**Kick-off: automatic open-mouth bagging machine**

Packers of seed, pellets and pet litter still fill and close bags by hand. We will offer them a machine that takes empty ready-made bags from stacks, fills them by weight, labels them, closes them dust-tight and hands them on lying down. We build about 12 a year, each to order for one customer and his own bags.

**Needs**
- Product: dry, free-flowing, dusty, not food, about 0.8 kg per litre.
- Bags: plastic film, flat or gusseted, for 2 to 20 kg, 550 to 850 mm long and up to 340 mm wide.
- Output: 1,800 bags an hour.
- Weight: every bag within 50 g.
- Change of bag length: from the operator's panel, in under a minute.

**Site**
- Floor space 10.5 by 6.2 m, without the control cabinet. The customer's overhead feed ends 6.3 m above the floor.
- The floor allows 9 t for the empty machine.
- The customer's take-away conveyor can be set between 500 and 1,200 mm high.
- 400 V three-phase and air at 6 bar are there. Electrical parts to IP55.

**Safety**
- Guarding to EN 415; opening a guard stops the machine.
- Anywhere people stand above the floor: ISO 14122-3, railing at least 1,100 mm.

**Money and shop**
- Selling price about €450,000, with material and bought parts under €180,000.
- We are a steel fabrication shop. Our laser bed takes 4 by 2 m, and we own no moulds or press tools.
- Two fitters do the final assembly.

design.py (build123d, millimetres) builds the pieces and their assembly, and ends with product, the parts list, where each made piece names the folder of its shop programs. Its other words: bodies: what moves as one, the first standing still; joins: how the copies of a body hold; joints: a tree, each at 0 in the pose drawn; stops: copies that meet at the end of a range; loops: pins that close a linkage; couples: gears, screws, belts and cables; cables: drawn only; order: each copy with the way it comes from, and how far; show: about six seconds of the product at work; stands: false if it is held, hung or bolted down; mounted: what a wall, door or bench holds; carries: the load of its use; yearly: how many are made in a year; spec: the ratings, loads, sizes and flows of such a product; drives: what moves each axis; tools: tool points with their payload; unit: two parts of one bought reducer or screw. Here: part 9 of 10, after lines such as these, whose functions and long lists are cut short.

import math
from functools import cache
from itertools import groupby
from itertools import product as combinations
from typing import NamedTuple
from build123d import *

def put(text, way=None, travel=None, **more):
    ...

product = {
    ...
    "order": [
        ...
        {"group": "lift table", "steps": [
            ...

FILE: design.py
            {"group": "discharge drum", "steps": [
                put("Discharge drum-1"),
                put("Small drum disc-1", "+x", 30),
                put("Small drum disc-2", "-x", 30),
                put("Drive stub-5", "+x", 40),
                put("Idle stub-13", "-x", 40),
            ]},
            put("@discharge drum", "+z", 140),
            put("Bearing housing-17, Bearing insert-17", "-x", 50),
            put("Bolt M10x20-17..18", "-x", 50),
            put("Set screw M6x6-17", "-z", 20),
            put("Key-6", "+z", 20),
            put("Belt gearmotor-1, Belt output-1", "+x", 160),
            put("Cap screw M8x20-29..32", "+x", 210),
            put("Set screw M8x10-12", "-z", 70),
            {"group": "discharge nose", "steps": [
                put("Nose drum-1"),
                put("Small drum disc-3", "+x", 30),
                put("Small drum disc-4", "-x", 30),
                put("Idle stub-14", "+x", 40),
                put("Idle stub-15", "-x", 40),
            ]},
            put("@discharge nose", "+z", 10),
            {"group": "near tensioner", "steps": [
                put("Tension plate-1"),
                put("Take up lug-9", "+z", 90),
            ]},
            put("@near tensioner", "+x", 60),
            {"group": "far tensioner", "steps": [
                put("Tension plate-2"),
                put("Take up lug-10", "+z", 90),
            ]},
            put("@far tensioner", "-x", 60),
            put("Bolt M8x16-1..4", "+x", 30),
            put("Bolt M8x16-5..8", "-x", 30),
            put("Bearing housing-18, Bearing insert-18", "+x", 50),
            put("Bearing housing-19, Bearing insert-19", "-x", 50),
            put("Bolt M10x20-19..20", "+x", 50),
            put("Bolt M10x20-21..22", "-x", 50),
            put("Set screw M6x6-18", "-z", 20),
            put("Set screw M6x6-19", "+z", 20),
            put("Bolt M10x60-9..10", path=[[0, 72, 0], [0, 0, 10]]),
            put("Discharge belt-1", in_place="wound"),
            put("Edge strip-1", path=[[0, 0, 10], [0, -10, 0]]),
            put("Button screw M5x16-1..3", "+z", 30),
            {"group": "top bar", "steps": [
                put("Top bar-1"),
                put("Bar rod-1..2", "+x", 40),
            ]},
            put("@top bar", "-x", 250),
            {"group": "low bar", "steps": [
                put("Low bar-1"),
                put("Bar rod-3", "+x", 40),
            ]},
            put("@low bar", "-x", 180),
            put("Cap screw M6x20-15", "-y", 30),
            put("Cap screw M6x20-16..17", path=[[0, -31, 0], [0, 0, 10]]),
            put("Tipper cylinder-1, Tipper yoke-1", "+z", 380),
            put("Cap screw M8x55-1..2", "+z", 70),
            put("Tipping bar-1", "-y", 250),
            put("Cap screw M8x20-33..34", path=[[-33, 0, 0], [0, -10, 0]]),
        ]},
        put("@lift table", "-y", 4480),
        put("Linear bush-1..2", "+z", 70),
        put("Linear bush-3", path=[[0, 0, 69], [0, 10, 0]]),
        put("Cap screw M6x20-1..4", "+z", 40),
        put("Cap screw M6x20-5..6", path=[[0, 0, 31], [0, 10, 0]]),
        put("Stop collar-1", "-y", 10),
        put("Lift column-1..2", "+z", 490),
        put("Lift column-3", path=[[0, 0, 500], [0, 10, 0]]),
        put("Stop collar-2", "+z", 130),
        put("Set screw M8x10-1", path=[[15, 0, 0], [0, -10, 0]]),
        put("Set screw M8x10-2", path=[[15, 0, 0], [0, 0, 10]]),

        put("Bearing housing-1, Bearing insert-1", path=[[0, 0, 41], [0, -10, 0]]),
        put("Bearing housing-2, Bearing insert-2", path=[[0, 0, 41], [0, -10, 0]]),
        put("Bearing housing-3, Bearing insert-3", path=[[0, 0, 41], [0, -10, 0]]),
        put("Bearing housing-4, Bearing insert-4", path=[[0, 0, 41], [0, -10, 0]]),
        put("Bolt M10x20-1, Bolt M10x20-3, Bolt M10x20-6, Bolt M10x20-8", path=[[0, 0, 72], [0, -10, 0]]),
        put("Bolt M10x20-2, Bolt M10x20-4", path=[[0, 0, 32], [0, 40, 0]]),
        put("Bolt M10x20-5, Bolt M10x20-7", path=[[0, 0, 32], [0, -40, 0]]),
        put("Lead nut-1..4", path=[[0, 0, -50], [0, -10, 0]]),
        put("Cap screw M6x20-7..10", path=[[0, 0, -31], [0, -10, 0]]),
        put("Cap screw M6x20-11..14", path=[[0, 0, -31], [830, 0, 0]]),
        put("Driven lift screw-1", path=[[0, 0, 936], [0, -10, 0]]),
        put("Lift screw-1", path=[[0, 0, 778], [0, 10, 0]]),
        put("Lift screw-2..3", "+z", 550),
        put("Set screw M6x6-1..4", path=[[-11, 0, 0], [0, -10, 0]]),
        put("Lift sprocket-1..4", "-z", 50),
        put("Set screw M8x10-3..6", path=[[-15, 0, 0], [0, -120, 0], [0, 0, 10]]),
        put("Lift chain-1", in_place="wound"),
        put("Lift shoe-1..4", "-z", 40),
        put("Cap screw M6x12-1..8", "-z", 60),
        put("Key-1", path=[[10, 0, 0], [0, -10, 0]]),
        put("Lift gearmotor-1, Lift output-1", path=[[0, 0, 190], [0, -10, 0]]),
        put("Cap screw M8x20-1..2", "+z", 210),
        put("Cap screw M8x20-3", path=[[0, 0, 183], [140, 0, 0]]),
        put("Cap screw M8x20-4", path=[[0, 0, 33], [40, 0, 0]]),
        put("Set screw M8x10-7", path=[[-15, 0, 0], [0, 80, 0]]),
        {"group": "near leg", "steps": [
            put("Leg foot-1"),
            put("Leg post-1", "+z", 230),
        ]},
        put("@near leg", "-z", 760),
        {"group": "far leg", "steps": [
            put("Leg foot-2"),
            put("Leg post-2", "+z", 230),
        ]},
        put("@far leg", "+y", 240),
        put("Leg roller-1..4", "+x", 100),
        put("Leg roller-5..8", "-x", 100),
        put("Leg cylinder-1, Leg rod-1", "+z", 680),
        put("Leg cylinder-2, Leg rod-2", "+z", 680),
        put("Cap screw M8x20-21..24", path=[[0, 0, -33], [10, 0, 0]]),
        put("Cap screw M8x20-25..28", path=[[0, 0, -33], [-10, 0, 0]]),
        {"group": "drum unit", "steps": [
            put("Drum pad-1"),
            put("Drum arm-1", "+z", 70),
            put("Idle stub-16", "+z", 90),
            put("Drum handle-1", "+z", 20),
            {"group": "turning drum", "steps": [
                put("Drum lid-1"),
                put("Drum shell-1", "+x", 440),
                put("Drum rim-1", "+x", 440),
                put("Bearing housing-20, Bearing insert-20", "-z", 250),
                put("Bolt M10x20-23..24", "-z", 250),
            ]},
            put("@turning drum", "-z", 60),
            put("Set screw M6x6-20", path=[[0, -11, 0], [0, 0, -300], [10, 0, 0]]),
        ]},
        put("@drum unit", "+z", 320),
        put("Bolt M8x16-9", path=[[27, 0, 0], [0, -10, 0]]),
        put("Bolt M8x16-10", path=[[27, 0, 0], [0, 0, 10]]),
        {"group": "height drive", "steps": [
            put("Hoist screw-1"),
            put("Key-7", "-y", 20),
            put("Height gearmotor-1, Height output-1", "+z", 200),
            put("Set screw M8x10-14", "+y", 70),
            put("Hoist washer-1", "+z", 20),
            put("Bolt M10x20-25", "+z", 40),
        ]},
        put("@height drive", path=[[0, 0, -250], [10, 0, 0]]),
        put("Cap screw M8x20-39..42", path=[[0, 0, -183], [420, 0, 0]]),
        put("Hoist column-1..4", path=[[0, 0, -250], [10, 0, 0]]),
        put("Stop collar-3", path=[[0, 0, -500], [10, 0, 0]]),
        put("Set screw M8x10-15", path=[[15, 0, 0], [0, -10, 0]]),
        {"group": "head beam", "steps": [
            put("Head beam-1"),
            put("Head carrier-1", "+z", 20),
            put("Guide bush-1..4", "+z", 140),
            put("Cap screw M6x20-62..69", "+z", 40),
            put("Lead nut-5", "-z", 60),
            put("Cap screw M6x20-70..71", "-z", 40),
        ]},
        put("@head beam", path=[[0, 0, -250], [0, -10, 0]]),
        put("Stop collar-4", path=[[0, 0, -50], [10, 0, 0]]),
        put("Set screw M8x10-16", path=[[15, 0, 0], [0, -10, 0]]),
        put("Exit plate-1", "+z", 470),
        put("Exit horn-1..2", "+y", 20),
        put("Spout cylinder-1, Spout yoke-1", "+z", 430),
        put("Cap screw M10x100-1", path=[[0, -115, 0], [0, 0, 10]]),
        put("Cap screw M10x100-2", "-y", 120),
        {"group": "spout carrier", "steps": [
            put("Spout carrier-1"),
            put("Throat-1..2", "+x", 380),
            put("Cylinder lug-1", "+x", 130),
            put("Cylinder lug-2", "-x", 130),
            put("Cylinder lug-3", "+x", 130),
            put("Cylinder lug-4", "-x", 130),
            {"group": "shell 1", "steps": [
                put("Shell-1"),
                put("Shell lever-1..2", "+z", 110),
                put("Shell ear-1", "+x", 60),
            ]},
            put("@shell 1", "+x", 100),
            {"group": "shell 2", "steps": [
                put("Shell-2"),
                put("Shell lever-3..4", "+z", 110),
                put("Shell ear-2", "-x", 60),
            ]},
            put("@shell 2", "-x", 110),
            {"group": "shell 3", "steps": [
                put("Shell-3"),
                put("Shell lever-5..6", "+z", 110),
                put("Shell ear-3", "+x", 60),
            ]},
            put("@shell 3", "+x", 100),
            {"group": "shell 4", "steps": [
                put("Shell-4"),
                put("Shell lever-7..8", "+z", 110),
                put("Shell ear-4", "-x", 60),
            ]},
            put("@shell 4", "-x", 110),
            put("Pivot screw-1, Pivot screw-4", "-y", 40),
            put("Pivot screw-2..3", path=[[0, 35, 0], [10, 0, 0]]),
            put("Pivot screw-5, Pivot screw-8", path=[[0, -35, 0], [10, 0, 0]]),
            put("Pivot screw-6..7", "+y", 40),
            put("Swing cylinder-1, Swing rod-1", "-y", 40),
            put("Swing cylinder-2, Swing rod-2", "-x", 80),
            put("Swing cylinder-3, Swing rod-3", "+x", 80),
            put("Swing cylinder-4, Swing rod-4", "+y", 40),
            put("Pivot screw-9", "-y", 60),
            put("Pivot screw-10", path=[[0, 35, 0], [-50, 0, 0]]),
            put("Pivot screw-11", path=[[0, -35, 0], [50, 0, 0]]),
            put("Pivot screw-12", "+y", 60),
            put("Pivot screw-13", "-y", 40),
            put("Pivot screw-14", path=[[0, 35, 0], [-10, 0, 0]]),
            put("Pivot screw-15", path=[[0, -35, 0], [10, 0, 0]]),
            put("Pivot screw-16", "+y", 40),
            put("Cross rod-1", "-y", 20),
            put("Cross rod-2", (-0.8164, 0, -0.5775), 150),
            put("Pivot screw-17..18", "-y", 40),
            put("Pivot screw-19..20", path=[[0, -35, 0], [10, 0, 0]]),
            {"group": "gusset unit 1", "steps": [
                put("Slotted plate-1"),
                put("Clamp shelf-1", "+x", 160),
                put("Gusset cylinder-1, Gusset yoke-1", "+y", 410),
                put("Cap screw M6x45-33..34", "-x", 60),
                put("Gusset arm-1", "+z", 380),
                put("Cap screw M6x16-69..70", "+y", 30),
                put("Pincher-1, Pincher jaw-1", "+y", 20),
                put("Button screw M5x16-4..5", "-y", 30),
                put("Short cylinder-17, Short yoke-17", "-x", 100),
                put("Cap screw M6x45-41..42", "-z", 60),
                put("Clamp bar-1", "+z", 50),
                put("Cap screw M6x16-77..78", "-x", 30),
                put("Clamp pad-1", "-x", 20),
            ]},
            put("@gusset unit 1", "+x", 320),
            {"group": "gusset unit 2", "steps": [
                put("Slotted plate-2"),
                put("Clamp shelf-2", "+x", 30),
                put("Gusset cylinder-2, Gusset yoke-2", "-y", 410),
                put("Cap screw M6x45-35..36", "+x", 60),
                put("Gusset arm-2", "+z", 380),
                put("Cap screw M6x16-71..72", "-y", 30),
                put("Pincher-2, Pincher jaw-2", "-y", 20),
                put("Button screw M5x16-6..7", "+y", 30),
                put("Short cylinder-18, Short yoke-18", "+x", 100),
                put("Cap screw M6x45-43..44", "-z", 60),
                put("Clamp bar-2", "+z", 50),
                put("Cap screw M6x16-79..80", "+x", 30),
                put("Clamp pad-2", "+x", 20),
            ]},
            put("@gusset unit 2", "-x", 320),
            {"group": "gusset unit 3", "steps": [
                put("Slotted plate-3"),
                put("Clamp shelf-3", "+x", 160),
                put("Gusset cylinder-3, Gusset yoke-3", "+y", 410),
                put("Cap screw M6x45-37..38", "-x", 60),
                put("Gusset arm-3", "+z", 380),
                put("Cap screw M6x16-73..74", "+y", 30),
                put("Pincher-3, Pincher jaw-3", "+y", 20),
                put("Button screw M5x16-8..9", "-y", 30),
                put("Short cylinder-19, Short yoke-19", "-x", 100),
                put("Cap screw M6x45-45..46", "-z", 60),
                put("Clamp bar-3", "+z", 50),
                put("Cap screw M6x16-81..82", "-x", 30),
                put("Clamp pad-3", "-x", 20),
            ]},
            put("@gusset unit 3", "+x", 320),
            {"group": "gusset unit 4", "steps": [
                put("Slotted plate-4"),
                put("Clamp shelf-4", "+x", 30),
                put("Gusset cylinder-4, Gusset yoke-4", "-y", 410),
                put("Cap screw M6x45-39..40", "+x", 60),
                put("Gusset arm-4", "+z", 380),
                put("Cap screw M6x16-75..76", "-y", 30),
                put("Pincher-4, Pincher jaw-4", "-y", 20),
                put("Button screw M5x16-10..11", "+y", 30),
                put("Short cylinder-20, Short yoke-20", "+x", 100),
                put("Cap screw M6x45-47..48", "-z", 60),
                put("Clamp bar-4", "+z", 50),
                put("Cap screw M6x16-83..84", "+x", 30),
                put("Clamp pad-4", "+x", 20),
            ]},
            put("@gusset unit 4", "-x", 320),
            put("Cap screw M8x20-49..50, Cap screw M8x20-53..54", "+x", 40),
            put("Cap screw M8x20-51..52, Cap screw M8x20-55..56", "-x", 40),
        ]},
        put("@spout carrier", "+y", 640),
        put("Cap screw M10x30-17..18", path=[[0, 0, -45], [10, 0, 0]]),
        {"group": "placer", "steps": [
            put("Placer shaft-1"),
            put("Placer rocker-1", "-y", 620),
            put("Placer arm-1", "-y", 290),
            put("Placer arm-2", "+y", 290),
            put("Placer cup bar-1..2", "+x", 90),
            put("Idle stub-17", "-y", 40),
            put("Idle stub-18", "+y", 40),
            put("Cup-9..12", "-z", 20),
        ]},
        put("@placer", path=[[-500, 0, 0], [0, 30, 0]]),
        put("Bearing housing-21, Bearing insert-21", "-y", 50),
        put("Bearing housing-22, Bearing insert-22", "+y", 50),
        put("Bolt M10x20-26..27", "-y", 50),
        put("Bolt M10x20-28..29", "+y", 50),
        put("Set screw M6x6-21", "-x", 20),
        put("Set screw M6x6-22", path=[[11, 0, 0], [0, 0, 10]]),
        {"group": "placer crank", "steps": [
            put("Drive stub-7"),
            put("Placer crank-1", "-y", 30),
        ]},
        put("@placer crank", "-y", 810),
        put("Key-9", "+z", 20),
        put("Placer gearmotor-1, Placer output-1", path=[[0, 190, 0], [10, 0, 0]]),
        put("Cap screw M8x20-57..60", "+y", 540),
        put("Set screw M8x10-18", "-z", 80),
        put("Placer rod-1", "+z", 410),
        put("Pivot screw-21", "-y", 630),
        put("Pivot screw-22", path=[[0, -35, 0], [0, 0, 10]]),
        {"group": "head 1", "steps": [
            put("Head top-1"),
            put("Head cheek-1..2", "+x", 370),
            put("Jaw plate-1..2", "+z", 450),
            put("Head tie-1..2", "+z", 160),
            {"group": "bar 1", "steps": [
                put("Sealing bar-1"),
                put("Heater-1", "-y", 400),
                put("Set screw M5x12-1", "+z", 30),
            ]},
            put("@bar 1", "-z", 10),
            {"group": "bar 2", "steps": [
                put("Sealing bar-2"),
                put("Heater-2", "-y", 400),
                put("Set screw M5x12-2", "+z", 30),
            ]},
            put("@bar 2", "-z", 10),
            put("Jaw cylinder-1, Jaw rod-1", "+x", 130),
            put("Jaw cylinder-2, Jaw rod-2", "+x", 130),
            put("Jaw cylinder-3, Jaw rod-3", "-x", 130),
            put("Jaw cylinder-4, Jaw rod-4", "-x", 130),
            put("Cap screw M8x100-1..4", "+x", 120),
            put("Cap screw M8x100-5..8", "-x", 120),
        ]},
        put("@head 1", "+x", 360),
        {"group": "head 2", "steps": [
            put("Head top-2"),
            put("Head cheek-3..4", "+x", 370),
            put("Jaw plate-3..4", "+z", 450),
            put("Head tie-3..4", "+z", 160),
            {"group": "bar 3", "steps": [
                put("Sealing bar-3"),
                put("Heater-3", "-y", 400),
                put("Set screw M5x12-3", "+z", 30),
            ]},
            put("@bar 3", "-z", 10),
            {"group": "bar 4", "steps": [
                put("Sealing bar-4"),
                put("Heater-4", "-y", 400),
                put("Set screw M5x12-4", "+z", 30),
            ]},
            put("@bar 4", "-z", 10),
            put("Jaw cylinder-5, Jaw rod-5", "+x", 130),
            put("Jaw cylinder-6, Jaw rod-6", "+x", 130),
            put("Jaw cylinder-7, Jaw rod-7", "-x", 130),
            put("Jaw cylinder-8, Jaw rod-8", "-x", 130),
            put("Cap screw M8x100-9..12", "+x", 120),
            put("Cap screw M8x100-13..16", "-x", 120),
        ]},
        put("@head 2", path=[[0, 0, -250], [-10, 0, 0]]),
        {"group": "head 3", "steps": [
            put("Head top-3"),
            put("Head cheek-5..6", "+x", 370),
            put("Jaw plate-5..6", "+z", 450),
            put("Head tie-5..6", "+z", 160),
            {"group": "bar 5", "steps": [
                put("Sealing bar-5"),
                put("Heater-5", "-y", 400),
                put("Set screw M5x12-5", "+z", 30),
            ]},
            put("@bar 5", "-z", 10),
            {"group": "bar 6", "steps": [
                put("Sealing bar-6"),
                put("Heater-6", "-y", 400),
                put("Set screw M5x12-6", "+z", 30),
            ]},
            put("@bar 6", "-z", 10),
            put("Jaw cylinder-9, Jaw rod-9", "+x", 130),
            put("Jaw cylinder-10, Jaw rod-10", "+x", 130),
            put("Jaw cylinder-11, Jaw rod-11", "-x", 130),
            put("Jaw cylinder-12, Jaw rod-12", "-x", 130),
            put("Cap screw M8x100-17..20", "+x", 120),
            put("Cap screw M8x100-21..24", "-x", 120),
            put("Short cylinder-15, Short yoke-15", "-z", 100),
            put("Cap screw M6x45-29..30", "+x", 60),
            put("Presser blade-1", "+x", 350),
            put("Cap screw M6x16-49..50", "-z", 180),
        ]},
        put("@head 3", "+x", 360),
        {"group": "head 4", "steps": [
            put("Head top-4"),
            put("Head cheek-7..8", "+x", 370),
            put("Jaw plate-7..8", "+z", 450),
            put("Head tie-7..8", "+z", 160),
            {"group": "bar 7", "steps": [
                put("Sealing bar-7"),
                put("Heater-7", "-y", 400),
                put("Set screw M5x12-7", "+z", 30),
            ]},
            put("@bar 7", "-z", 10),
            {"group": "bar 8", "steps": [
                put("Sealing bar-8"),
                put("Heater-8", "-y", 400),
                put("Set screw M5x12-8", "+z", 30),
            ]},
            put("@bar 8", "-z", 10),
            put("Jaw cylinder-13, Jaw rod-13", "+x", 130),
            put("Jaw cylinder-14, Jaw rod-14", "+x", 130),
            put("Jaw cylinder-15, Jaw rod-15", "-x", 130),
            put("Jaw cylinder-16, Jaw rod-16", "-x", 130),
            put("Cap screw M8x100-25..28", "+x", 120),
            put("Cap screw M8x100-29..32", "-x", 120),
            put("Short cylinder-16, Short yoke-16", "-z", 100),
            put("Cap screw M6x45-31..32", "+x", 60),
            put("Presser blade-2", "+x", 350),
            put("Cap screw M6x16-51..52", "-z", 180),
        ]},
        put("@head 4", "-x", 400),
        put("Cap screw M6x16-53..57, Cap screw M6x16-59, Cap screw M6x16-61..68", path=[[0, 0, -27], [230, 0, 0]]),
        put("Cap screw M6x16-58, Cap screw M6x16-60", path=[[0, 0, -177], [10, 0, 0]]),
        put("Opener shelf-1", "+y", 2640),
        {"group": "opener 1", "steps": [
            put("Short cylinder-21, Short yoke-21"),
            put("Clamp bar-5", "+z", 50),
            put("Cap screw M6x16-85..86", "-x", 30),
            put("Cup-5..6", "-x", 20),
        ]},
        put("@opener 1", "-y", 330),
        {"group": "opener 2", "steps": [
            put("Short cylinder-22, Short yoke-22"),
            put("Clamp bar-6", "+z", 50),
            put("Cap screw M6x16-87..88", "-x", 30),
            put("Cup-7..8", "-x", 20),
        ]},
        put("@opener 2", "-x", 100),
        put("Cap screw M6x45-49..51", path=[[0, 0, -56], [10, 0, 0]]),
        put("Cap screw M6x45-52", "-z", 1390),
        put("Rail-1, Runner-1", path=[[0, 0, -113], [0, -1590, 0]]),
        put("Rail-2, Runner-2", path=[[0, 0, -113], [0, -3340, 0]]),
        put("Rail-3, Runner-3", path=[[0, 0, -113], [0, -1590, 0]]),
        put("Rail-4, Runner-4", path=[[0, 0, -113], [0, -3340, 0]]),
        put("Rail-5, Runner-5", path=[[0, 0, -113], [0, -5790, 0]]),
        put("Cap screw M6x20-18..25", path=[[-31, 0, 0], [0, 0, 30]]),
        put("Cap screw M6x20-26..37", path=[[31, 0, 0], [0, 0, 30]]),
        {"group": "tail hanger", "steps": [
            put("Hanger-5"),
            put("Runner pad-5", "+z", 110),
            put("Hanger arm-5", "+z", 880),
            put("Beam pad-5", "+z", 100),
        ]},
        put("@tail hanger", "+z", 970),
        {"group": "exit portal", "steps": [
            put("Hanger-1"),
            put("Hanger-3", "+z", 10),
            put("Runner pad-1, Runner pad-3", "+z", 110),
            put("Hanger arm-1, Hanger arm-3", "+z", 880),
            put("Beam pad-1, Beam pad-3", "+z", 100),
            put("Portal tie-1", "+z", 60),
        ]},
        put("@exit portal", "+z", 970),
        {"group": "spout portal", "steps": [
            put("Hanger-2"),
            put("Hanger-4", "+z", 10),
            put("Runner pad-2, Runner pad-4", "+z", 110),
            put("Hanger arm-2, Hanger arm-4", "+z", 880),
            put("Beam pad-2, Beam pad-4", "+z", 100),
            put("Portal tie-2", "+z", 60),
            put("Belt lug-1", "+z", 20),
        ]},
        put("@spout portal", path=[[0, 10, 0], [0, 0, -120], [-760, 0, 0]]),
        put("Cap screw M6x16-1..8", path=[[-27, 0, 0], [0, 0, 10]]),
        put("Cap screw M6x16-9..20", path=[[27, 0, 0], [0, 0, 10]]),
        {"group": "front beam", "steps": [
            put("Front beam-1"),
            put("Short cylinder-1, Short yoke-1", "-x", 100),
            put("Short cylinder-2, Short yoke-2", "-x", 100),
            put("Short cylinder-3, Short yoke-3", "-x", 100),
            put("Short cylinder-4, Short yoke-4", "-x", 100),
            put("Short cylinder-5, Short yoke-5", "-x", 100),
            put("Short cylinder-6, Short yoke-6", "-x", 100),
            put("Cap screw M6x45-1..12", "+z", 60),
            put("Grip bar-1..6", "+z", 50),
            put("Cap screw M6x16-21..32", "-x", 100),
            put("Grip strip-1..6", "-x", 30),
        ]},
        put("@front beam", "+y", 2300),
        {"group": "rear beam", "steps": [
            put("Rear beam-1"),
            put("Short cylinder-7, Short yoke-7", "+x", 100),
            put("Short cylinder-8, Short yoke-8", "+x", 100),
            put("Short cylinder-9, Short yoke-9", "+x", 100),
            put("Short cylinder-10, Short yoke-10", "+x", 100),
            put("Short cylinder-11, Short yoke-11", "+x", 100),
            put("Short cylinder-12, Short yoke-12", "+x", 100),
            put("Cap screw M6x45-13..24", "+z", 60),
            put("Grip bar-7..12", "+z", 50),
            put("Cap screw M6x16-33..44", "+x", 100),
            put("Grip strip-7..12", "+x", 30),
            put("Short cylinder-13, Short yoke-13", "+x", 100),
            put("Short cylinder-14, Short yoke-14", "+x", 100),
            put("Cap screw M6x45-25..28", "+z", 60),
            put("Holder plate-1..2", "+z", 50),
            put("Cap screw M6x16-45..48", "+x", 30),
            put("Cup-1..4", "+x", 20),
        ]},
        put("@rear beam", "-y", 4360),
        put("Cap screw M6x20-38..39", "+x", 40),
        put("Cap screw M6x20-40..41, Cap screw M6x20-44..45", path=[[31, 0, 0], [0, 0, 10]]),
        put("Cap screw M6x20-42..43", path=[[31, 0, 0], [0, -10, 0]]),
        put("Cap screw M6x20-46..57", "-x", 40),
        put("Servo-1, Servo shaft-1", path=[[0, 0, -250], [-10, 0, 0]]),
        put("Cap screw M8x20-35..38", "+z", 180),
        put("Drive pulley-1", "+z", 140),
        put("Set screw M8x10-13", path=[[0, -55, 0], [0, 0, 130]]),
        put("Idler stud-1, Idler pulley-1", path=[[0, 0, 10], [0, -113, 0], [0, 0, 80]]),
        put("Toothed belt-1", in_place="wound"),
        put("Belt clamp-1", path=[[-10, 0, 0], [0, 0, 60]]),
        put("Cap screw M6x20-58..61", path=[[-31, 0, 0], [0, 0, 60]]),
        put("Standing bag-1", "-y", 2130),
        put("Standing bag-2", "+x", 230),
        put("Standing bag-3..4", "+y", 4430),
        put("Tipper cylinder-2, Tipper yoke-2", "+z", 400),
        put("Cap screw M8x55-3..4", "-y", 70),
        {"group": "exit unit", "steps": [
            put("Exit shelf-1"),
            put("Exit bracket-1", "+z", 20),
            {"group": "pinch spindle", "steps": [
                put("Pinch spindle-1"),
                put("Drive stub-6", "+z", 40),
                put("Pinch disc-1", "+x", 80),
            ]},
            put("@pinch spindle", "-z", 210),
            put("Key-8", "+y", 20),
            put("Exit gearmotor-1, Exit output-1", "+z", 160),
            put("Cap screw M8x20-43..46", "+z", 210),
            put("Set screw M8x10-17", "-y", 70),
            put("Pinch stud-1, Pinch roller-1", "-z", 210),
        ]},
        put("@exit unit", "+x", 390),
        put("Cap screw M8x20-47..48", path=[[0, 0, -33], [100, 0, 0]]),
        put("Valve island-1", "+z", 90),
        put("Valve island-2..3", "+x", 20),
        put("Valve island-4", "+y", 1450),
        put("Cap screw M5x12-1..7", "+x", 80),
        put("Cap screw M5x12-8", path=[[22, 0, 0], [0, 0, 50]]),
        put("Valve island-5..6", "+z", 600),
        put("Cap screw M5x12-9..10", "+x", 80),
        put("Cap screw M5x12-11..12", "-x", 80),
        put("Valve island-7..10", "+z", 160),
        put("Cap screw M5x12-13..14, Cap screw M5x12-17..18", "+x", 80),
        put("Cap screw M5x12-15, Cap screw M5x12-19..20", "-x", 80),
        put("Cap screw M5x12-16", path=[[-22, 0, 0], [0, 0, 50]]),
        put("Valve island-11", "+z", 150),
        put("Cap screw M5x12-21", path=[[22, 0, 0], [0, 0, 50]]),
        put("Cap screw M5x12-22", "+x", 80),
        put("Valve island-12", "+x", 100),
        put("Cap screw M5x12-23..24", "+z", 80),
        put("Cable clamp-1", "+z", 90),
        put("Cable clamp-2", "+x", 20),
        put("Cable clamp-3", path=[[0, -69, 0], [0, 0, 90]]),
        put("Cable clamp-4..5", "+z", 90),
        put("Cap screw M6x12-33, Cap screw M6x12-35..36, Cap screw M6x12-39..42", "+x", 90),
        put("Cap screw M6x12-34", path=[[23, 0, 0], [0, 0, 50]]),
        put("Cap screw M6x12-37..38", path=[[173, 0, 0], [0, -10, 0]]),
        put("Photocell-1", "+x", 30),
        {"group": "feeder", "steps": [
            put("Near lane side-1"),
            put("Lane sill-1", "+z", 760),
            put("Tower cheek-1", "+z", 240),
            put("Lane tie-1..3", "+z", 710),
            put("Half tie-1..3", "+z", 780),
            put("Tower centre-1", "+z", 1060),
            put("Lane centre-1", "+z", 370),
            put("Half tie-4..6", "+z", 780),
            put("Far lane side-1", "+z", 600),
            put("Lane sill-2", "+z", 760),
            put("Tower cheek-2", "+z", 1100),
            put("Lane bed-1", "+z", 120),
            put("Belt guide-10..17", "+z", 20),
            put("Placer table-1", "+z", 120),
            put("Tower bar-1", "+z", 70),
            put("Picker mount-1..2", "+z", 90),
            put("Filter shelf-1..2", "+z", 20),
            put("Foot lug-1..2", "+z", 740),
            put("Foot lug-3..4", "+x", 90),
            put("Magazine tie-1..2", "+z", 10),
            put("Magazine tie-3..5", "+x", 1510),
            put("Near stack wall-1", "+z", 20),
            put("Near stack side-1", "+z", 20),
            put("Far stack wall-1", "+z", 20),
            put("Far stack side-1", "+z", 20),
            put("Near stack bed-1", "+z", 290),
            put("Far stack bed-1", "+z", 290),
            put("Belt guide-18..29", "+z", 20),
            put("Foot lug-5..8", "+z", 70),
            put("Near magazine wall-1", "+z", 70),
            put("Far magazine wall-1", "+z", 70),
            put("End box cheek-1..4", "+z", 500),
            put("End box-1..2", "+z", 580),
            put("Shutter rail-1..2", "+z", 640),
            put("Shutter slat-1..8", "+z", 360),
            put("Lane guide-1..4", "+z", 20),
            put("Button screw M5x10-1..8", "+z", 40),
            put("Lane bridge-1..2", "+z", 490),
            put("Label bridge-1..2", "+z", 60),
            put("Short foot-1..4", "-z", 180),
            {"group": "lane drum", "steps": [
                put("Lane drum-1"),
                put("Small drum disc-5", "-y", 30),
                put("Small drum disc-6", "+y", 30),
                put("Drive stub-8", "-y", 40),
                put("Idle stub-19", "+y", 40),
            ]},
            put("@lane drum", "+z", 200),
            put("Bearing housing-23, Bearing insert-23", "+y", 50),
            put("Bolt M10x20-30..31", "+y", 50),
            put("Set screw M6x6-23", "-z", 20),
            put("Key-10", path=[[10, 0, 0], [0, 0, 10]]),
            put("Belt gearmotor-2, Belt output-2", "-y", 160),
            put("Cap screw M8x20-61..64", "-y", 210),
            put("Set screw M8x10-19", "-x", 70),
            {"group": "lane idler", "steps": [
                put("Lane drum-2"),
                put("Small drum disc-7", "-y", 30),
                put("Small drum disc-8", "+y", 30),
                put("Idle stub-20", "-y", 40),
                put("Idle stub-21", "+y", 40),
            ]},
            put("@lane idler", "+z", 200),
            put("Bearing housing-24, Bearing insert-24", "-y", 50),
            put("Bolt M10x20-32..33", "-y", 50),
            put("Set screw M6x6-24", "+z", 20),
            put("Bearing housing-25, Bearing insert-25", "+y", 50),
            put("Bolt M10x20-34..35", "+y", 50),
            put("Set screw M6x6-25", "-z", 20),
            put("Lane belt-1", in_place="wound"),
            put("Lane belt-2", in_place="wound"),
            put("Lane belt-3", in_place="wound"),
            put("Lane belt-4", in_place="wound"),
            put("Levelling foot-1..4", "-z", 110),
            {"group": "stack drum 1", "steps": [
                put("Stack drum-1"),
                put("Small drum disc-9", "+x", 1090),
                put("Small drum disc-11", "+x", 30),
                put("Drive stub-11", "+x", 1250),
                put("Idle stub-36", "+x", 40),
            ]},
            put("@stack drum 1", "+z", 360),
            {"group": "stack drum 2", "steps": [
                put("Stack drum-2"),
                put("Small drum disc-10", "+x", 1090),
                put("Small drum disc-12", "+x", 30),
                put("Drive stub-12", "+x", 1250),
                put("Idle stub-37", "+x", 40),
            ]},
            put("@stack drum 2", "+z", 360),
            put("Bearing housing-40, Bearing insert-40", path=[[41, 0, 0], [0, 0, 120], [-1200, 0, 0]]),
            put("Bearing housing-41, Bearing insert-41", path=[[41, 0, 0], [0, 0, 120], [-1200, 0, 0]]),
            put("Bolt M10x20-64..67", path=[[32, 0, 0], [0, 0, 60]]),
            put("Set screw M6x6-40..41", "+z", 20),
            put("Key-13", path=[[0, 10, 0], [0, 0, 10]]),
            put("Key-14", "+y", 20),
            put("Stack gearmotor-1, Stack output-1", "-x", 160),
            put("Stack gearmotor-2, Stack output-2", "-x", 160),
            put("Cap screw M8x20-89..96", "-x", 210),
            put("Set screw M8x10-22", "-y", 70),
            put("Set screw M8x10-23", path=[[0, -15, 0], [-70, 0, 0]]),
            {"group": "stack idler 1", "steps": [
                put("Stack drum-3"),
                put("Small drum disc-13", "+x", 1090),
                put("Small drum disc-15", "+x", 30),
                put("Idle stub-38", "+x", 1150),
                put("Idle stub-40", "+x", 40),
            ]},
            put("@stack idler 1", "+z", 360),
            {"group": "stack idler 2", "steps": [
                put("Stack drum-4"),
                put("Small drum disc-14", "+x", 1090),
                put("Small drum disc-16", "+x", 30),
                put("Idle stub-39", "+x", 1150),
                put("Idle stub-41", "+x", 40),
            ]},
            put("@stack idler 2", "+z", 360),
            put("Bearing housing-42, Bearing insert-42", path=[[-41, 0, 0], [0, 0, 10]]),
            put("Bearing housing-43, Bearing insert-43", path=[[-41, 0, 0], [0, 0, 10]]),
            put("Bolt M10x20-68..71", path=[[-32, 0, 0], [0, 0, 60]]),
            put("Set screw M6x6-42..43", "-z", 20),
            put("Bearing housing-44, Bearing insert-44", path=[[41, 0, 0], [0, 0, 40], [10, 0, 0]]),
            put("Bearing housing-45, Bearing insert-45", path=[[41, 0, 0], [0, 0, 40], [10, 0, 0]]),
            put("Bolt M10x20-72..75", path=[[32, 0, 0], [0, 0, 60]]),
            put("Set screw M6x6-44..45", "+z", 20),
            put("Near stack belt-1", in_place="wound"),
            put("Near stack belt-2", in_place="wound"),
            put("Near stack belt-3", in_place="wound"),
            put("Far stack belt-1", in_place="wound"),
            put("Far stack belt-2", in_place="wound"),
            put("Far stack belt-3", in_place="wound"),
            put("Magazine box-1", "+z", 330),
            put("Cap screw M5x70-1..2", "+x", 90),
            {"group": "slat drive 1", "steps": [
                put("Slat drive shaft-1"),
                put("Sprocket-1", "-y", 110),
                put("Sprocket-2", "+y", 30),
                put("Idle stub-22", "-y", 620),
                put("Drive stub-9", "-y", 40),
                put("Bearing housing-26, Bearing insert-26", "+y", 50),
                put("Set screw M6x6-26", "-x", 20),
            ]},
            put("@slat drive 1", "+x", 190),
            {"group": "slat drive 2", "steps": [
                put("Slat drive shaft-2"),
                put("Sprocket-3", "-y", 30),
                put("Sprocket-4", "+y", 110),
                put("Idle stub-23", "-y", 40),
                put("Drive stub-10", "+y", 40),
                put("Bearing housing-27, Bearing insert-27", "-y", 50),
                put("Set screw M6x6-27", "+x", 20),
            ]},
            put("@slat drive 2", "+x", 190),
            {"group": "slat idler 1", "steps": [
                put("Slat shaft-1"),
                put("Sprocket-5", "-y", 60),
                put("Sprocket-6", "+y", 30),
                put("Idle stub-24", "-y", 570),
                put("Idle stub-30", "-y", 40),
                put("Bearing housing-28, Bearing insert-28", "+y", 50),
                put("Set screw M6x6-28", "-x", 20),
                put("Bearing housing-34, Bearing insert-34", "-y", 50),
                put("Set screw M6x6-34", "+x", 20),
            ]},
            put("@slat idler 1", "+x", 210),
            {"group": "slat idler 2", "steps": [
                put("Slat shaft-2"),
                put("Sprocket-7", "-y", 30),
                put("Sprocket-8", "+y", 60),
                put("Idle stub-25", "-y", 40),
                put("Idle stub-31", "+y", 40),
                put("Bearing housing-29, Bearing insert-29", "-y", 50),
                put("Set screw M6x6-29", "+x", 20),
                put("Bearing housing-35, Bearing insert-35", "+y", 50),
                put("Set screw M6x6-35", "-x", 20),
            ]},
            put("@slat idler 2", "+x", 210),
            {"group": "slat idler 3", "steps": [
                put("Slat shaft-3"),
                put("Sprocket-9", "-y", 60),
                put("Sprocket-10", "+y", 30),
                put("Idle stub-26", "-y", 570),
                put("Idle stub-32", "-y", 40),
                put("Bearing housing-30, Bearing insert-30", "+y", 50),
                put("Set screw M6x6-30", "-x", 20),
                put("Bearing housing-36, Bearing insert-36", "-y", 50),
                put("Set screw M6x6-36", "+x", 20),
            ]},
            put("@slat idler 3", path=[[50, 0, 0], [0, 0, 240]]),
            {"group": "slat idler 4", "steps": [
                put("Slat shaft-4"),
                put("Sprocket-11", "-y", 30),
                put("Sprocket-12", "+y", 60),
                put("Idle stub-27", "-y", 40),
                put("Idle stub-33", "+y", 40),
                put("Bearing housing-31, Bearing insert-31", "-y", 50),
                put("Set screw M6x6-31", "+x", 20),
                put("Bearing housing-37, Bearing insert-37", "+y", 50),
                put("Set screw M6x6-37", "-x", 20),
            ]},
            put("@slat idler 4", path=[[50, 0, 0], [0, 0, 240]]),
            {"group": "slat idler 5", "steps": [
                put("Slat shaft-5"),
                put("Sprocket-13", "-y", 60),
                put("Sprocket-14", "+y", 30),
                put("Idle stub-28", "-y", 570),
                put("Idle stub-34", "-y", 40),
                put("Bearing housing-32, Bearing insert-32", "+y", 50),
                put("Set screw M6x6-32", "-x", 20),
                put("Bearing housing-38, Bearing insert-38", "-y", 50),
                put("Set screw M6x6-38", "+x", 20),
            ]},
            put("@slat idler 5", "-z", 250),
            {"group": "slat idler 6", "steps": [
                put("Slat shaft-6"),
                put("Sprocket-15", "-y", 30),
                put("Sprocket-16", "+y", 60),
                put("Idle stub-29", "-y", 40),
                put("Idle stub-35", "+y", 40),
                put("Bearing housing-33, Bearing insert-33", "-y", 50),
                put("Set screw M6x6-33", "+x", 20),
                put("Bearing housing-39, Bearing insert-39", "+y", 50),
                put("Set screw M6x6-39", "-x", 20),
            ]},
            put("@slat idler 6", "-z", 250),
            put("Bolt M10x20-36, Bolt M10x20-40..41, Bolt M10x20-44, Bolt M10x20-48..49, Bolt M10x20-54..55, Bolt M10x20-58, Bolt M10x20-62..63", path=[[0, -32, 0], [1590, 0, 0]]),
            put("Bolt M10x20-37, Bolt M10x20-45, Bolt M10x20-59", path=[[0, -32, 0], [0, 0, 40]]),
            put("Bolt M10x20-38, Bolt M10x20-42..43, Bolt M10x20-46, Bolt M10x20-50..53, Bolt M10x20-56, Bolt M10x20-60..61", path=[[0, 32, 0], [1590, 0, 0]]),
            put("Bolt M10x20-39, Bolt M10x20-47, Bolt M10x20-57", path=[[0, 32, 0], [0, 0, 40]]),
            put("Key-11", "+x", 20),
            put("Key-12", path=[[-10, 0, 0], [0, 0, 10]]),
            put("Slat gearmotor-1, Slat output-1", "-y", 160),
            put("Slat gearmotor-2, Slat output-2", "+y", 160),
            put("Cap screw M8x20-65..68", "-y", 210),
            put("Cap screw M8x20-69..72", "+y", 210),
            put("Set screw M8x10-20", path=[[-15, 0, 0], [0, 0, 80]]),
            put("Set screw M8x10-21", "+x", 70),
            put("Slat shoe-1..4", "-x", 20),
            put("Cap screw M6x12-9..16", "-x", 70),
            put("Slat chain-1", in_place="wound"),
            put("Slat chain-2", in_place="wound"),
            put("Slat chain-3", in_place="wound"),
            put("Slat chain-4", in_place="wound"),
            put("Slat-1..9", "+x", 20),
            put("Slat-10..13", path=[[0, 0, 10], [10, 0, 0]]),
            put("Slat-14..22", "+z", 20),
            put("Slat-23..31", "+x", 20),
            put("Slat-32..35", path=[[0, 0, 10], [10, 0, 0]]),
            put("Slat-36..44", "+z", 20),
            put("Button screw M4x10-11..28, Button screw M4x10-55..72", "+x", 30),
            put("Button screw M4x10-29, Button screw M4x10-31, Button screw M4x10-33, Button screw M4x10-35..36, Button screw M4x10-74, Button screw M4x10-76, Button screw M4x10-78..80", path=[[0, 0, 18], [10, 0, 0]]),
            put("Button screw M4x10-30, Button screw M4x10-32, Button screw M4x10-34, Button screw M4x10-37..54, Button screw M4x10-73, Button screw M4x10-75, Button screw M4x10-77, "
                "Button screw M4x10-81..98", "+z", 30),
            put("Picker cylinder-1, Picker yoke-1", "+z", 340),
            put("Picker cylinder-2, Picker yoke-2", "+z", 340),
            put("Cap screw M8x55-5..8", "+x", 70),
            {"group": "picker 1", "steps": [
                put("Picker arm-1"),
                put("Long cup-1..2", "-z", 20),
            ]},
            put("@picker 1", "+x", 440),
            {"group": "picker 2", "steps": [
                put("Picker arm-2"),
                put("Long cup-3..4", "-z", 20),
            ]},
            put("@picker 2", "+x", 440),
            put("Cap screw M8x20-73..76", path=[[0, 0, -33], [10, 0, 0]]),
            put("Cover post-1", "+x", 20),
            put("Tower cover-1..2", "+x", 50),
            put("Button screw M5x10-9..11, Button screw M5x10-14..16", "+x", 30),
            put("Button screw M5x10-12..13", "-y", 30),
            put("Button screw M5x10-17..18", "+y", 30),
            put("Vacuum valve-1, Vacuum filter-1", "+z", 20),
            put("Vacuum valve-2, Vacuum filter-2", "+z", 20),
            put("Cap screw M6x12-17..20", "+z", 240),
            put("Manifold-1", "+z", 20),
            put("Cap screw M6x16-89..90", path=[[0, 0, 27], [50, 0, 0]]),
            put("Junction box-2", "-x", 310),
            put("Button screw M6x10-33..34", "-y", 90),
            put("Sensor board-2", "-y", 70),
            put("Cap screw M3x8-7..12", "-y", 80),
            put("Junction lid-2", "+z", 220),
            put("Cap screw M4x30-5..8", "-y", 50),
        ]},
        put("@feeder", "+x", 470),
        put("Exit roof-1", "+z", 40),
        put("Button screw M6x10-1..4", "+z", 30),
        put("Sealer roof-1", "+z", 20),
        put("Button screw M6x10-5..8", "+z", 30),
        put("Spout roof-1", "+z", 160),
        put("Button screw M6x10-9..12", "+z", 30),
        put("Placer roof-1", "+z", 40),
        put("Button screw M6x10-13..16", "+z", 30),
        put("Eye bolt-1..4", "+z", 50),
        put("End panel-1", "+z", 2120),
        put("Button screw M6x12-1..6", "+y", 30),
        {"group": "annex wall", "steps": [
            put("Annex wall-1"),
            put("Annex window-1..2", "+z", 1230),
            put("Button screw M4x10-1..8", "-x", 30),
        ]},
        put("@annex wall", path=[[10, 0, 0], [0, 0, 10]]),
        put("Annex front-1", "+z", 2150),
        put("Annex back-1", "+z", 2150),
        put("Annex roof-1", "+z", 20),
        put("Button screw M6x10-19..21", "-y", 30),
        put("Button screw M6x10-22..24", "+y", 30),
        put("Button screw M6x10-25, Button screw M6x10-28", path=[[19, 0, 0], [0, 0, 10]]),
        put("Button screw M6x10-26..27, Button screw M6x10-29..30", "+x", 30),
        put("Button screw M6x10-31..32", "+z", 30),
        put("Rating plate-1", "+z", 750),
        put("Jog station-1", "-y", 20),
        put("Button screw M4x10-9..10", "-y", 50),
        put("Photocell-4..5", "+z", 30),
        put("Near label stand-1", "+z", 20),
        put("Far label stand-1", "+z", 20),
        put("Cap screw M8x20-77, Cap screw M8x20-79, Cap screw M8x20-81, Cap screw M8x20-83", path=[[0, 0, 33], [0, -40, 0]]),
        put("Cap screw M8x20-78, Cap screw M8x20-80, Cap screw M8x20-82, Cap screw M8x20-84", "+z", 670),
        put("Labeller-1, Label printer-1, Supply reel-1, Rewind reel-1, Reel hub-1..2", "+z", 640),
        put("Labeller-2, Label printer-2, Supply reel-2, Rewind reel-2, Reel hub-3..4", "+z", 680),
        put("Cap screw M8x20-85..86", "-y", 210),
        put("Cap screw M8x20-87..88", path=[[0, -433, 0], [0, 0, 10]]),
        {"group": "low funnels", "steps": [
            put("Funnel base-1"),
            put("Outlet tube-1..2", "+x", 350),
            put("Low funnel side-1..4", "+z", 20),
            put("Low funnel end-1..4", "+z", 420),
            put("Low funnel lid-1..2", "+z", 20),
            put("Air stand-1", "+z", 20),
        ]},
        put("@low funnels", "+z", 470),
        put("Cap screw M6x20-72..75", path=[[0, 0, 31], [420, 0, 0]]),
        put("Air unit-1", "+z", 220),
        put("Cap screw M6x16-91..92", "-y", 140),
        put("Long tray-1", "+z", 20),
        put("Cross tray-1", "+z", 20),
        put("Button screw M6x10-47..51", "+z", 90),
        put("Connector box-1", "+z", 1240),
        put("Cap screw M6x12-29..32", "+y", 220),
        put("Rear pane-1..5", "+z", 2090),
        put("Button screw M6x12-7..26", "-x", 30),
        put("Spout pane-1", "+z", 2090),
        put("Button screw M6x12-27..28, Button screw M6x12-30", "+x", 30),
        put("Button screw M6x12-29", path=[[21, 0, 0], [0, 0, 10]]),
        put("Door switch-1", "+x", 50),
        put("Door switch-2", path=[[50, 0, 0], [0, 0, 10]]),
        put("Door magnet-1..2", "+x", 50),
        put("Cap screw M5x35-1..3", path=[[0, 0, 45], [10, 0, 0]]),
        put("Cap screw M5x35-4", path=[[0, 0, 1803], [10, 0, 0]]),
        put("Cap screw M5x35-5..8", path=[[0, 0, -45], [10, 0, 0]]),
        {"group": "door 1", "steps": [
            put("Exit door-1"),
            put("Hinge post leaf-1, Hinge door leaf-1", "-z", 1790),
            put("Hinge post leaf-2, Hinge door leaf-2", "-z", 990),
            put("Hinge post leaf-3, Hinge door leaf-3", "-z", 200),
            put("Button screw M6x16-1..6", "-x", 30),
            put("Door tag-1..2", "+x", 20),
            put("Door handle-1", "+z", 1000),
            put("Button screw M6x16-25..26", "-x", 30),
        ]},
        put("@door 1", "+x", 30),
        {"group": "door 2", "steps": [
            put("Exit door-2"),
            put("Hinge post leaf-4, Hinge door leaf-4", "+z", 1790),
            put("Hinge post leaf-5, Hinge door leaf-5", "+z", 990),
            put("Hinge post leaf-6, Hinge door leaf-6", "+z", 200),
            put("Button screw M6x16-7..12", "-x", 30),
            put("Door tag-3..4", "+x", 20),
            put("Door handle-2", "+z", 1000),
            put("Button screw M6x16-27..28", "-x", 30),
        ]},
        put("@door 2", "+x", 30),
        {"group": "door 3", "steps": [
            put("Sealer door-1"),
            put("Hinge post leaf-7, Hinge door leaf-7", "-z", 1790),
            put("Hinge post leaf-8, Hinge door leaf-8", "-z", 990),
            put("Hinge post leaf-9, Hinge door leaf-9", "-z", 200),
            put("Button screw M6x16-13..18", "-x", 30),
            put("Door tag-5..6", "+x", 20),
            put("Door handle-3", "+z", 1000),
            put("Button screw M6x16-29..30", "-x", 30),
        ]},
        put("@door 3", "+x", 30),
        {"group": "door 4", "steps": [
            put("Sealer door-2"),
            put("Hinge post leaf-10, Hinge door leaf-10", "+z", 1790),
            put("Hinge post leaf-11, Hinge door leaf-11", "+z", 990),
            put("Hinge post leaf-12, Hinge door leaf-12", "+z", 200),
            put("Button screw M6x16-19..24", "-x", 30),
            put("Door tag-7..8", "+x", 20),
            put("Door handle-4", "+z", 1000),
            put("Button screw M6x16-31..32", "-x", 30),
        ]},
        put("@door 4", path=[[50, 0, 0], [0, 0, 10]]),
        put("Button screw M6x12-31..48, Button screw M6x12-51..54", "+x", 50),
        put("Button screw M6x12-49..50", path=[[21, 0, 0], [0, 0, 1690]]),
        put("Valve island-13", "+z", 20),
        put("Cap screw M5x12-25..26", "+z", 80),
        put("Photocell-2", path=[[0, -64, 0], [10, 0, 0]]),
        put("Photocell-3", path=[[0, 64, 0], [0, 0, 10]]),
        put("Grommet-1..6", "+z", 20),
        put("Grommet-7..8", "+z", 20),
        put("Junction box-1", "+z", 260),
        put("Button screw M6x10-17..18", "+x", 90),
        put("Sensor board-1", "+x", 70),
        put("Cap screw M3x8-1..6", "+x", 80),
        put("Junction lid-1", "+z", 250),
        put("Cap screw M4x30-1..4", "+x", 50),
        put("Lying bag-1", "+z", 260),
        put("Bag stack-1..2", "+z", 20),
        put("Bag stack-3", path=[[0, 0, 23], [0, -600, 0], [0, 0, 10]]),
        put("Bag stack-4", path=[[0, 500, 0], [0, 0, 20]]),
        {"group": "drop tubes", "steps": [
            put("Drop tube-1"),
            put("Drop tube-2", "+z", 10),
            put("Chute plate-1..2", "+z", 440),
            put("Chute rod-1..6", "+z", 460),
        ]},
        put("@drop tubes", "+z", 40),
        {"group": "funnel 1", "steps": [
            put("Funnel flange-1"),
            put("Funnel right-1", "+x", 330),
            put("Funnel outer-1", "-x", 760),
            put("Funnel inner-1", "+x", 760),
            put("Funnel left-1", "-x", 330),
            put("Neck flange-1", "+x", 500),
        ]},
        put("@funnel 1", "+z", 30),
        {"group": "funnel 2", "steps": [
            put("Funnel flange-2"),
            put("Funnel right-2", "+x", 770),
            put("Funnel outer-2", "+x", 760),
            put("Funnel inner-2", "+x", 760),
            put("Funnel left-2", "+x", 330),
            put("Neck flange-2", "+x", 500),
        ]},
        put("@funnel 2", "+z", 30),
        put("Bolt M8x16-11..12, Bolt M8x16-15..16", path=[[0, 0, 27], [-260, 0, 0]]),
        put("Bolt M8x16-13..14, Bolt M8x16-17..18", path=[[0, 0, 27], [260, 0, 0]]),
        {"group": "column 1", "steps": [
            put("Column foot-1"),
            put("Column-1", "+z", 20),
            put("Long gusset-1", "+z", 670),
            put("Short gusset-1", "+z", 670),
            put("Column head-1", "+z", 20),
        ]},
        put("@column 1", "+z", 2460),
        {"group": "column 2", "steps": [
            put("Column foot-2"),
            put("Column-2", "+z", 20),
            put("Long gusset-2", "+z", 670),
            put("Short gusset-2", "+z", 670),
            put("Column head-2", "+z", 20),
        ]},
        put("@column 2", "+z", 10),
        {"group": "column 3", "steps": [
            put("Column foot-3"),
            put("Column-3", "+z", 20),
            put("Long gusset-3", "+z", 670),
            put("Short gusset-3", "+z", 670),
            put("Column head-3", "+z", 20),
        ]},
        put("@column 3", "+z", 10),
        {"group": "column 4", "steps": [
            put("Column foot-4"),
            put("Column-4", "+z", 20),
            put("Long gusset-4", "+z", 670),
            put("Short gusset-4", "+z", 670),
            put("Column head-4", "+z", 20),
        ]},
        put("@column 4", "+z", 10),
        {"group": "deck", "steps": [
            put("Left girder-1"),
            put("Joist-1..6", "+z", 140),
            put("Right girder-1", "+z", 200),
            put("End channel-1..2", "+z", 160),
            put("Side channel-1..2", "+z", 160),
            put("Front deck-1", "+z", 20),
            put("Middle deck-1", "+z", 20),
            put("Rear deck-1", "+z", 20),
            put("Pump stand-1", "+z", 20),
            put("Railing foot-1..10", "+z", 20),
            put("Railing post-1..10", "+z", 20),
            put("End bar-1..8", "+z", 540),
            put("Side bar-1..12", "+z", 540),
            put("End toe board-1..2", "+z", 30),
            put("Side toe board-1", "+z", 220),
            put("Side toe board-2..3", "+z", 220),
            put("Side toe board-4", "+z", 220),
        ]},
        put("@deck", "+z", 200),
        put("Bolt M10x25-1", path=[[0, 0, -437], [-1320, 0, 0]]),
        put("Bolt M10x25-2..4, Bolt M10x25-6..8, Bolt M10x25-10..12, Bolt M10x25-14..16", "-z", 40),
        put("Bolt M10x25-5", path=[[0, 0, -37], [-10, 0, 0]]),
        put("Bolt M10x25-9, Bolt M10x25-13", path=[[0, 0, -37], [10, 0, 0]]),
        put("Side brace-1..2", "+x", 120),
        put("Rear brace-1", path=[[42.86, 0, -25.75], [0, 120, 0]]),
        put("Rear brace-2", path=[[0, 0, -50], [0, 770, 0]]),
        put("Brace plate-1", "+x", 60),
        put("Vacuum pump-1, Pump grille-1..4", path=[[-10, 0, 0], [0, 0, 830]]),
        put("Bolt M10x20-76..79", "+z", 410),
        put("Cap screw M6x12-21..28", path=[[0, 0, -173], [0, -10, 0]]),
        {"group": "weigher 1", "steps": [
            put("Weigher base-1"),
            put("Closed side-1", "+z", 20),
            put("Cell seat-1..2", "+z", 300),
            put("Housing back-1", "+z", 810),
            put("Housing belly-1", "+z", 810),
            put("Cell seat-5..6", "-y", 60),
            put("Hatch side-1", "+z", 980),
            put("Feeder end-1", "+z", 30),
            put("Feeder motor side-1", "+z", 340),
            put("Dosing bed-1", "+z", 240),
            put("Feeder bearing side-1", "+z", 340),
            {"group": "bucket 1", "steps": [
                put("Bucket side-1"),
                put("Bucket side-2", "+z", 10),
                put("Bucket end-1..2", "+z", 390),
                put("Bucket ledge-1..2", "+z", 50),
                put("Bucket lug-1", "+x", 20),
                put("Bucket lug-2", "-x", 20),
                {"group": "flap 1", "steps": [
                    put("Flap-1"),
                    put("Flap ear-1", "+x", 80),
                ]},
                put("@flap 1", "+x", 250),
                {"group": "flap 2", "steps": [
                    put("Flap-2"),
                    put("Flap ear-2", "-x", 80),
                ]},
                put("@flap 2", "-x", 250),
                put("Flap screw-1, Flap screw-4", "-y", 20),
                put("Flap screw-2..3", "+y", 20),
                put("Swing cylinder-5, Swing rod-5", "-y", 190),
                put("Swing cylinder-6, Swing rod-6", "+y", 190),
                put("Pivot screw-23", "-y", 60),
                put("Pivot screw-24", "+y", 60),
                put("Pivot screw-27", "-y", 40),
                put("Pivot screw-28", "+y", 40),
                {"group": "cell bar 1", "steps": [
                    put("Cell bar-1"),
                    put("Load cell-1", "+z", 20),
                    put("Cap screw M8x45-1..2", "+z", 70),
                ]},
                put("@cell bar 1", "+x", 60),
                {"group": "cell bar 2", "steps": [
                    put("Cell bar-2"),
                    put("Load cell-2..3", "+z", 20),
                    put("Cap screw M8x45-3..6", "+z", 70),
                ]},
                put("@cell bar 2", "-x", 60),
                put("Cap screw M8x20-97..99", "+z", 40),
            ]},
            put("@bucket 1", "-z", 620),
            put("Bolt M8x20-1..4", "-z", 550),
            {"group": "dosing drum 1", "steps": [
                put("Dosing drum-1"),
                put("Small drum disc-17", "-y", 370),
                put("Small drum disc-18", "-y", 30),
                put("Drive stub-13", "-y", 540),
                put("Idle stub-42", "-y", 40),
            ]},
            put("@dosing drum 1", "+z", 320),
            put("Bearing housing-46, Bearing insert-46", "-y", 50),
            put("Bolt M10x20-80..81", "-y", 50),
            put("Set screw M6x6-46", "+z", 20),
            put("Key-15", "-z", 20),
            put("Dosing gearmotor-1, Dosing output-1", "+y", 160),
            put("Cap screw M8x20-103..106", "+y", 210),
            put("Set screw M8x10-24", "+z", 70),
            {"group": "dosing idler 1", "steps": [
                put("Dosing drum-2"),
                put("Small drum disc-19", "-y", 370),
                put("Small drum disc-20", "-y", 30),
                put("Idle stub-43", "-y", 440),
                put("Idle stub-44", "-y", 40),
            ]},
            put("@dosing idler 1", "+z", 320),
            put("Bearing housing-47, Bearing insert-47", "+y", 50),
            put("Bolt M10x20-82..83", "+y", 50),
            put("Set screw M6x6-47", "-z", 20),
            put("Bearing housing-48, Bearing insert-48", "-y", 50),
            put("Bolt M10x20-84..85", "-y", 50),
            put("Set screw M6x6-48", "+z", 20),
            put("Dosing belt-1", in_place="wound"),
            {"group": "feeder lid 1", "steps": [
                put("Feeder lid-1"),
                put("Inlet skirt-1", "+x", 690),
                put("Inlet skirt-2", "+x", 690),
                put("Gate mount-1", "+z", 20),
                put("Gate hood-1", "+z", 20),
                put("Gate hood end-1..2", "+z", 130),
                {"group": "dosing gate 1", "steps": [
                    put("Short cylinder-23, Short yoke-23"),
                    put("Gate blade-1", "+x", 60),
                    put("Cap screw M6x16-93..94", "-z", 290),
                ]},
                put("@dosing gate 1", "+z", 390),
                put("Cap screw M6x45-53..54", "-x", 60),
            ]},
            put("@feeder lid 1", "+z", 190),
            put("Button screw M5x16-12..15", "+z", 30),
            {"group": "hatch 1", "steps": [
                put("Hatch-1"),
                put("Door handle-5..6", "+z", 320),
                put("Button screw M6x10-35..38", "+y", 30),
            ]},
            put("@hatch 1", "-y", 20),
            put("Button screw M5x10-19..22", "-y", 30),
            put("Junction box-3", "+z", 460),
            put("Button screw M6x10-43..44", "-x", 90),
            put("Summing board-1", "-x", 70),
            put("Cap screw M3x8-13..18", "-x", 80),
            put("Junction lid-3", "+z", 250),
            put("Cap screw M4x30-9..12", "-x", 50),
        ]},
        put("@weigher 1", "+z", 20),
        {"group": "weigher 2", "steps": [
            put("Weigher base-2"),
            put("Closed side-2", "+z", 20),
            put("Cell seat-3..4", "+z", 300),
            put("Housing back-2", "+z", 810),
            put("Housing belly-2", "+z", 810),
            put("Cell seat-7..8", "-y", 60),
            put("Hatch side-2", "+z", 980),
            put("Feeder end-2", "+z", 30),
            put("Feeder motor side-2", "+z", 340),
            put("Dosing bed-2", "+z", 240),
            put("Feeder bearing side-2", "+z", 340),

            {"group": "bucket 2", "steps": [
                put("Bucket side-3"),
                put("Bucket side-4", "+z", 10),
                put("Bucket end-3..4", "+z", 390),
                put("Bucket ledge-3..4", "+z", 50),
                put("Bucket lug-3", "+x", 20),
                put("Bucket lug-4", "-x", 20),
                {"group": "flap 3", "steps": [
                    put("Flap-3"),
                    put("Flap ear-3", "+x", 80),
                ]},
                put("@flap 3", "+x", 250),
                {"group": "flap 4", "steps": [
                    put("Flap-4"),
                    put("Flap ear-4", "-x", 80),
                ]},
                put("@flap 4", "-x", 250),
                put("Flap screw-5, Flap screw-8", "-y", 20),
                put("Flap screw-6..7", "+y", 20),
                put("Swing cylinder-7, Swing rod-7", "-y", 190),
                put("Swing cylinder-8, Swing rod-8", "+y", 190),
                put("Pivot screw-25", "-y", 60),
                put("Pivot screw-26", "+y", 60),
                put("Pivot screw-29", "-y", 40),
                put("Pivot screw-30", "+y", 40),
                {"group": "cell bar 3", "steps": [
                    put("Cell bar-3"),
                    put("Load cell-4", "+z", 20),
                    put("Cap screw M8x45-7..8", "+z", 70),
                ]},
                put("@cell bar 3", "+x", 60),
                {"group": "cell bar 4", "steps": [
                    put("Cell bar-4"),
                    put("Load cell-5..6", "+z", 20),
                    put("Cap screw M8x45-9..12", "+z", 70),
                ]},
                put("@cell bar 4", "-x", 60),
                put("Cap screw M8x20-100..102", "+z", 40),
            ]},
            put("@bucket 2", "-z", 620),
            put("Bolt M8x20-5..8", "-z", 550),
            {"group": "dosing drum 2", "steps": [
                put("Dosing drum-3"),
                put("Small drum disc-21", "-y", 370),
                put("Small drum disc-22", "-y", 30),
                put("Drive stub-14", "-y", 540),
                put("Idle stub-45", "-y", 40),
            ]},
            put("@dosing drum 2", "+z", 320),
            put("Bearing housing-49, Bearing insert-49", "-y", 50),
            put("Bolt M10x20-86..87", "-y", 50),
            put("Set screw M6x6-49", "+z", 20),
            put("Key-16", "-z", 20),
            put("Dosing gearmotor-2, Dosing output-2", "+y", 160),
            put("Cap screw M8x20-107..110", "+y", 210),
            put("Set screw M8x10-25", "+z", 70),
            {"group": "dosing idler 2", "steps": [
                put("Dosing drum-4"),
                put("Small drum disc-23", "-y", 370),
                put("Small drum disc-24", "-y", 30),
                put("Idle stub-46", "-y", 440),
                put("Idle stub-47", "-y", 40),
            ]},
            put("@dosing idler 2", "+z", 320),
            put("Bearing housing-50, Bearing insert-50", "+y", 50),
            put("Bolt M10x20-88..89", "+y", 50),
            put("Set screw M6x6-50", "-z", 20),
            put("Bearing housing-51, Bearing insert-51", "-y", 50),
            put("Bolt M10x20-90..91", "-y", 50),
            put("Set screw M6x6-51", "+z", 20),
            put("Dosing belt-2", in_place="wound"),
            {"group": "feeder lid 2", "steps": [
                put("Feeder lid-2"),
                put("Inlet skirt-3", "+x", 690),
                put("Inlet skirt-4", "+x", 690),
                put("Gate mount-2", "+z", 20),
                put("Gate hood-2", "+z", 20),
                put("Gate hood end-3..4", "+z", 130),
                {"group": "dosing gate 2", "steps": [
                    put("Short cylinder-24, Short yoke-24"),
                    put("Gate blade-2", "+x", 60),
                    put("Cap screw M6x16-95..96", "-z", 290),
                ]},
                put("@dosing gate 2", "+z", 390),
                put("Cap screw M6x45-55..56", "-x", 60),
            ]},
            put("@feeder lid 2", "+z", 190),
            put("Button screw M5x16-16..19", "+z", 30),
            {"group": "hatch 2", "steps": [
                put("Hatch-2"),
                put("Door handle-7..8", "+z", 320),
                put("Button screw M6x10-39..42", "+y", 30),
            ]},
            put("@hatch 2", "-y", 20),
            put("Button screw M5x10-23..26", "-y", 30),
            put("Junction box-4", "+z", 460),
            put("Button screw M6x10-45..46", "-x", 90),
            put("Summing board-2", "-x", 70),
            put("Cap screw M3x8-19..24", "-x", 80),
            put("Junction lid-4", "+z", 250),
            put("Cap screw M4x30-13..16", "-x", 50),
        ]},
        put("@weigher 2", "+z", 20),
        put("Cap screw M6x16-97..98, Cap screw M6x16-101..102", "+z", 30),
        put("Cap screw M6x16-99..100, Cap screw M6x16-103..104", path=[[0, 0, 27], [600, 0, 0], [0, 0, 10]]),
        {"group": "hopper", "steps": [
            put("Hopper flange-1"),
            put("Hopper flange-2", "+z", 10),
            put("Hopper back-1..2", "+z", 20),
            put("Hopper saddle-1", "+z", 670),
            put("Hopper saddle-2", "+z", 670),
            put("Hopper end-1..2", "+z", 670),
            put("Hopper slope-1..2", "+z", 670),
        ]},
        put("@hopper", "+z", 150),
        put("Bolt M8x16-19, Bolt M8x16-21, Bolt M8x16-24, Bolt M8x16-26", path=[[0, 0, 27], [760, 0, 0]]),
        put("Bolt M8x16-20, Bolt M8x16-22..23, Bolt M8x16-25", path=[[0, 0, 22], [760, 0, 0]]),
        put("Valve island-14..15", path=[[-120, 0, 0], [0, 0, 10]]),
        put("Cap screw M5x12-27..30", path=[[-172, 0, 0], [0, 0, 10]]),
        put("Level probe-1..2", "-x", 30),
        put("Grommet-9..10", "+z", 20),
        put("Grommet-11..12", "-x", 20),
        {"group": "pedestal", "steps": [
            put("Pedestal foot-1"),
            put("Pedestal column-1", "+z", 20),
            put("Desk floor-1", "+z", 20),
            put("Desk back-1", "+z", 20),
            put("Desk end-1", "+z", 20),
            put("Desk frame-1", "+z", 490),
            put("Entry grommet-1", (-0.5299, 0.848, 0), 70),
            {"group": "desk door", "steps": [
                put("Desk door-1"),
                put("Panel-1, Screen-1", (0.5299, -0.848, 0), 210),
                put("Button screw M4x10-99..102", (0.5299, -0.848, 0), 180),
                put("Black button-1..10", (0.5299, -0.848, 0), 220),
                put("White button-1..6", (0.5299, -0.848, 0), 190),
                put("Stop button-1", (0.5299, -0.848, 0), 210),
                put("Button nut-1..17", (-0.5299, 0.848, 0), 170),
            ]},
            put("@desk door", "-y", 210),
            put("Button screw M5x10-27..30", (0.5299, -0.848, 0), 50),
        ]},
        put("@pedestal", "-y", 10),
        put("Button screw M6x10-52, Button screw M6x10-56", path=[[0, 0, 59], [0, -10, 0]]),
        put("Button screw M6x10-53", path=[[0, 0, 19], [0, -10, 0]]),
        put("Button screw M6x10-54", "+y", 30),
        put("Button screw M6x10-55", "+z", 1490),
        put("Button screw M6x10-57", path=[[0, 0, -19], [0, -10, 0]]),
        put("Button screw M6x10-58", path=[[0, 0, -234], [-40, 0, 0], [0, -1900, 0]]),
        put("Button screw M6x10-59", path=[[0, 0, 19], [-40, 0, 0], [0, -1940, 0]]),
    ],
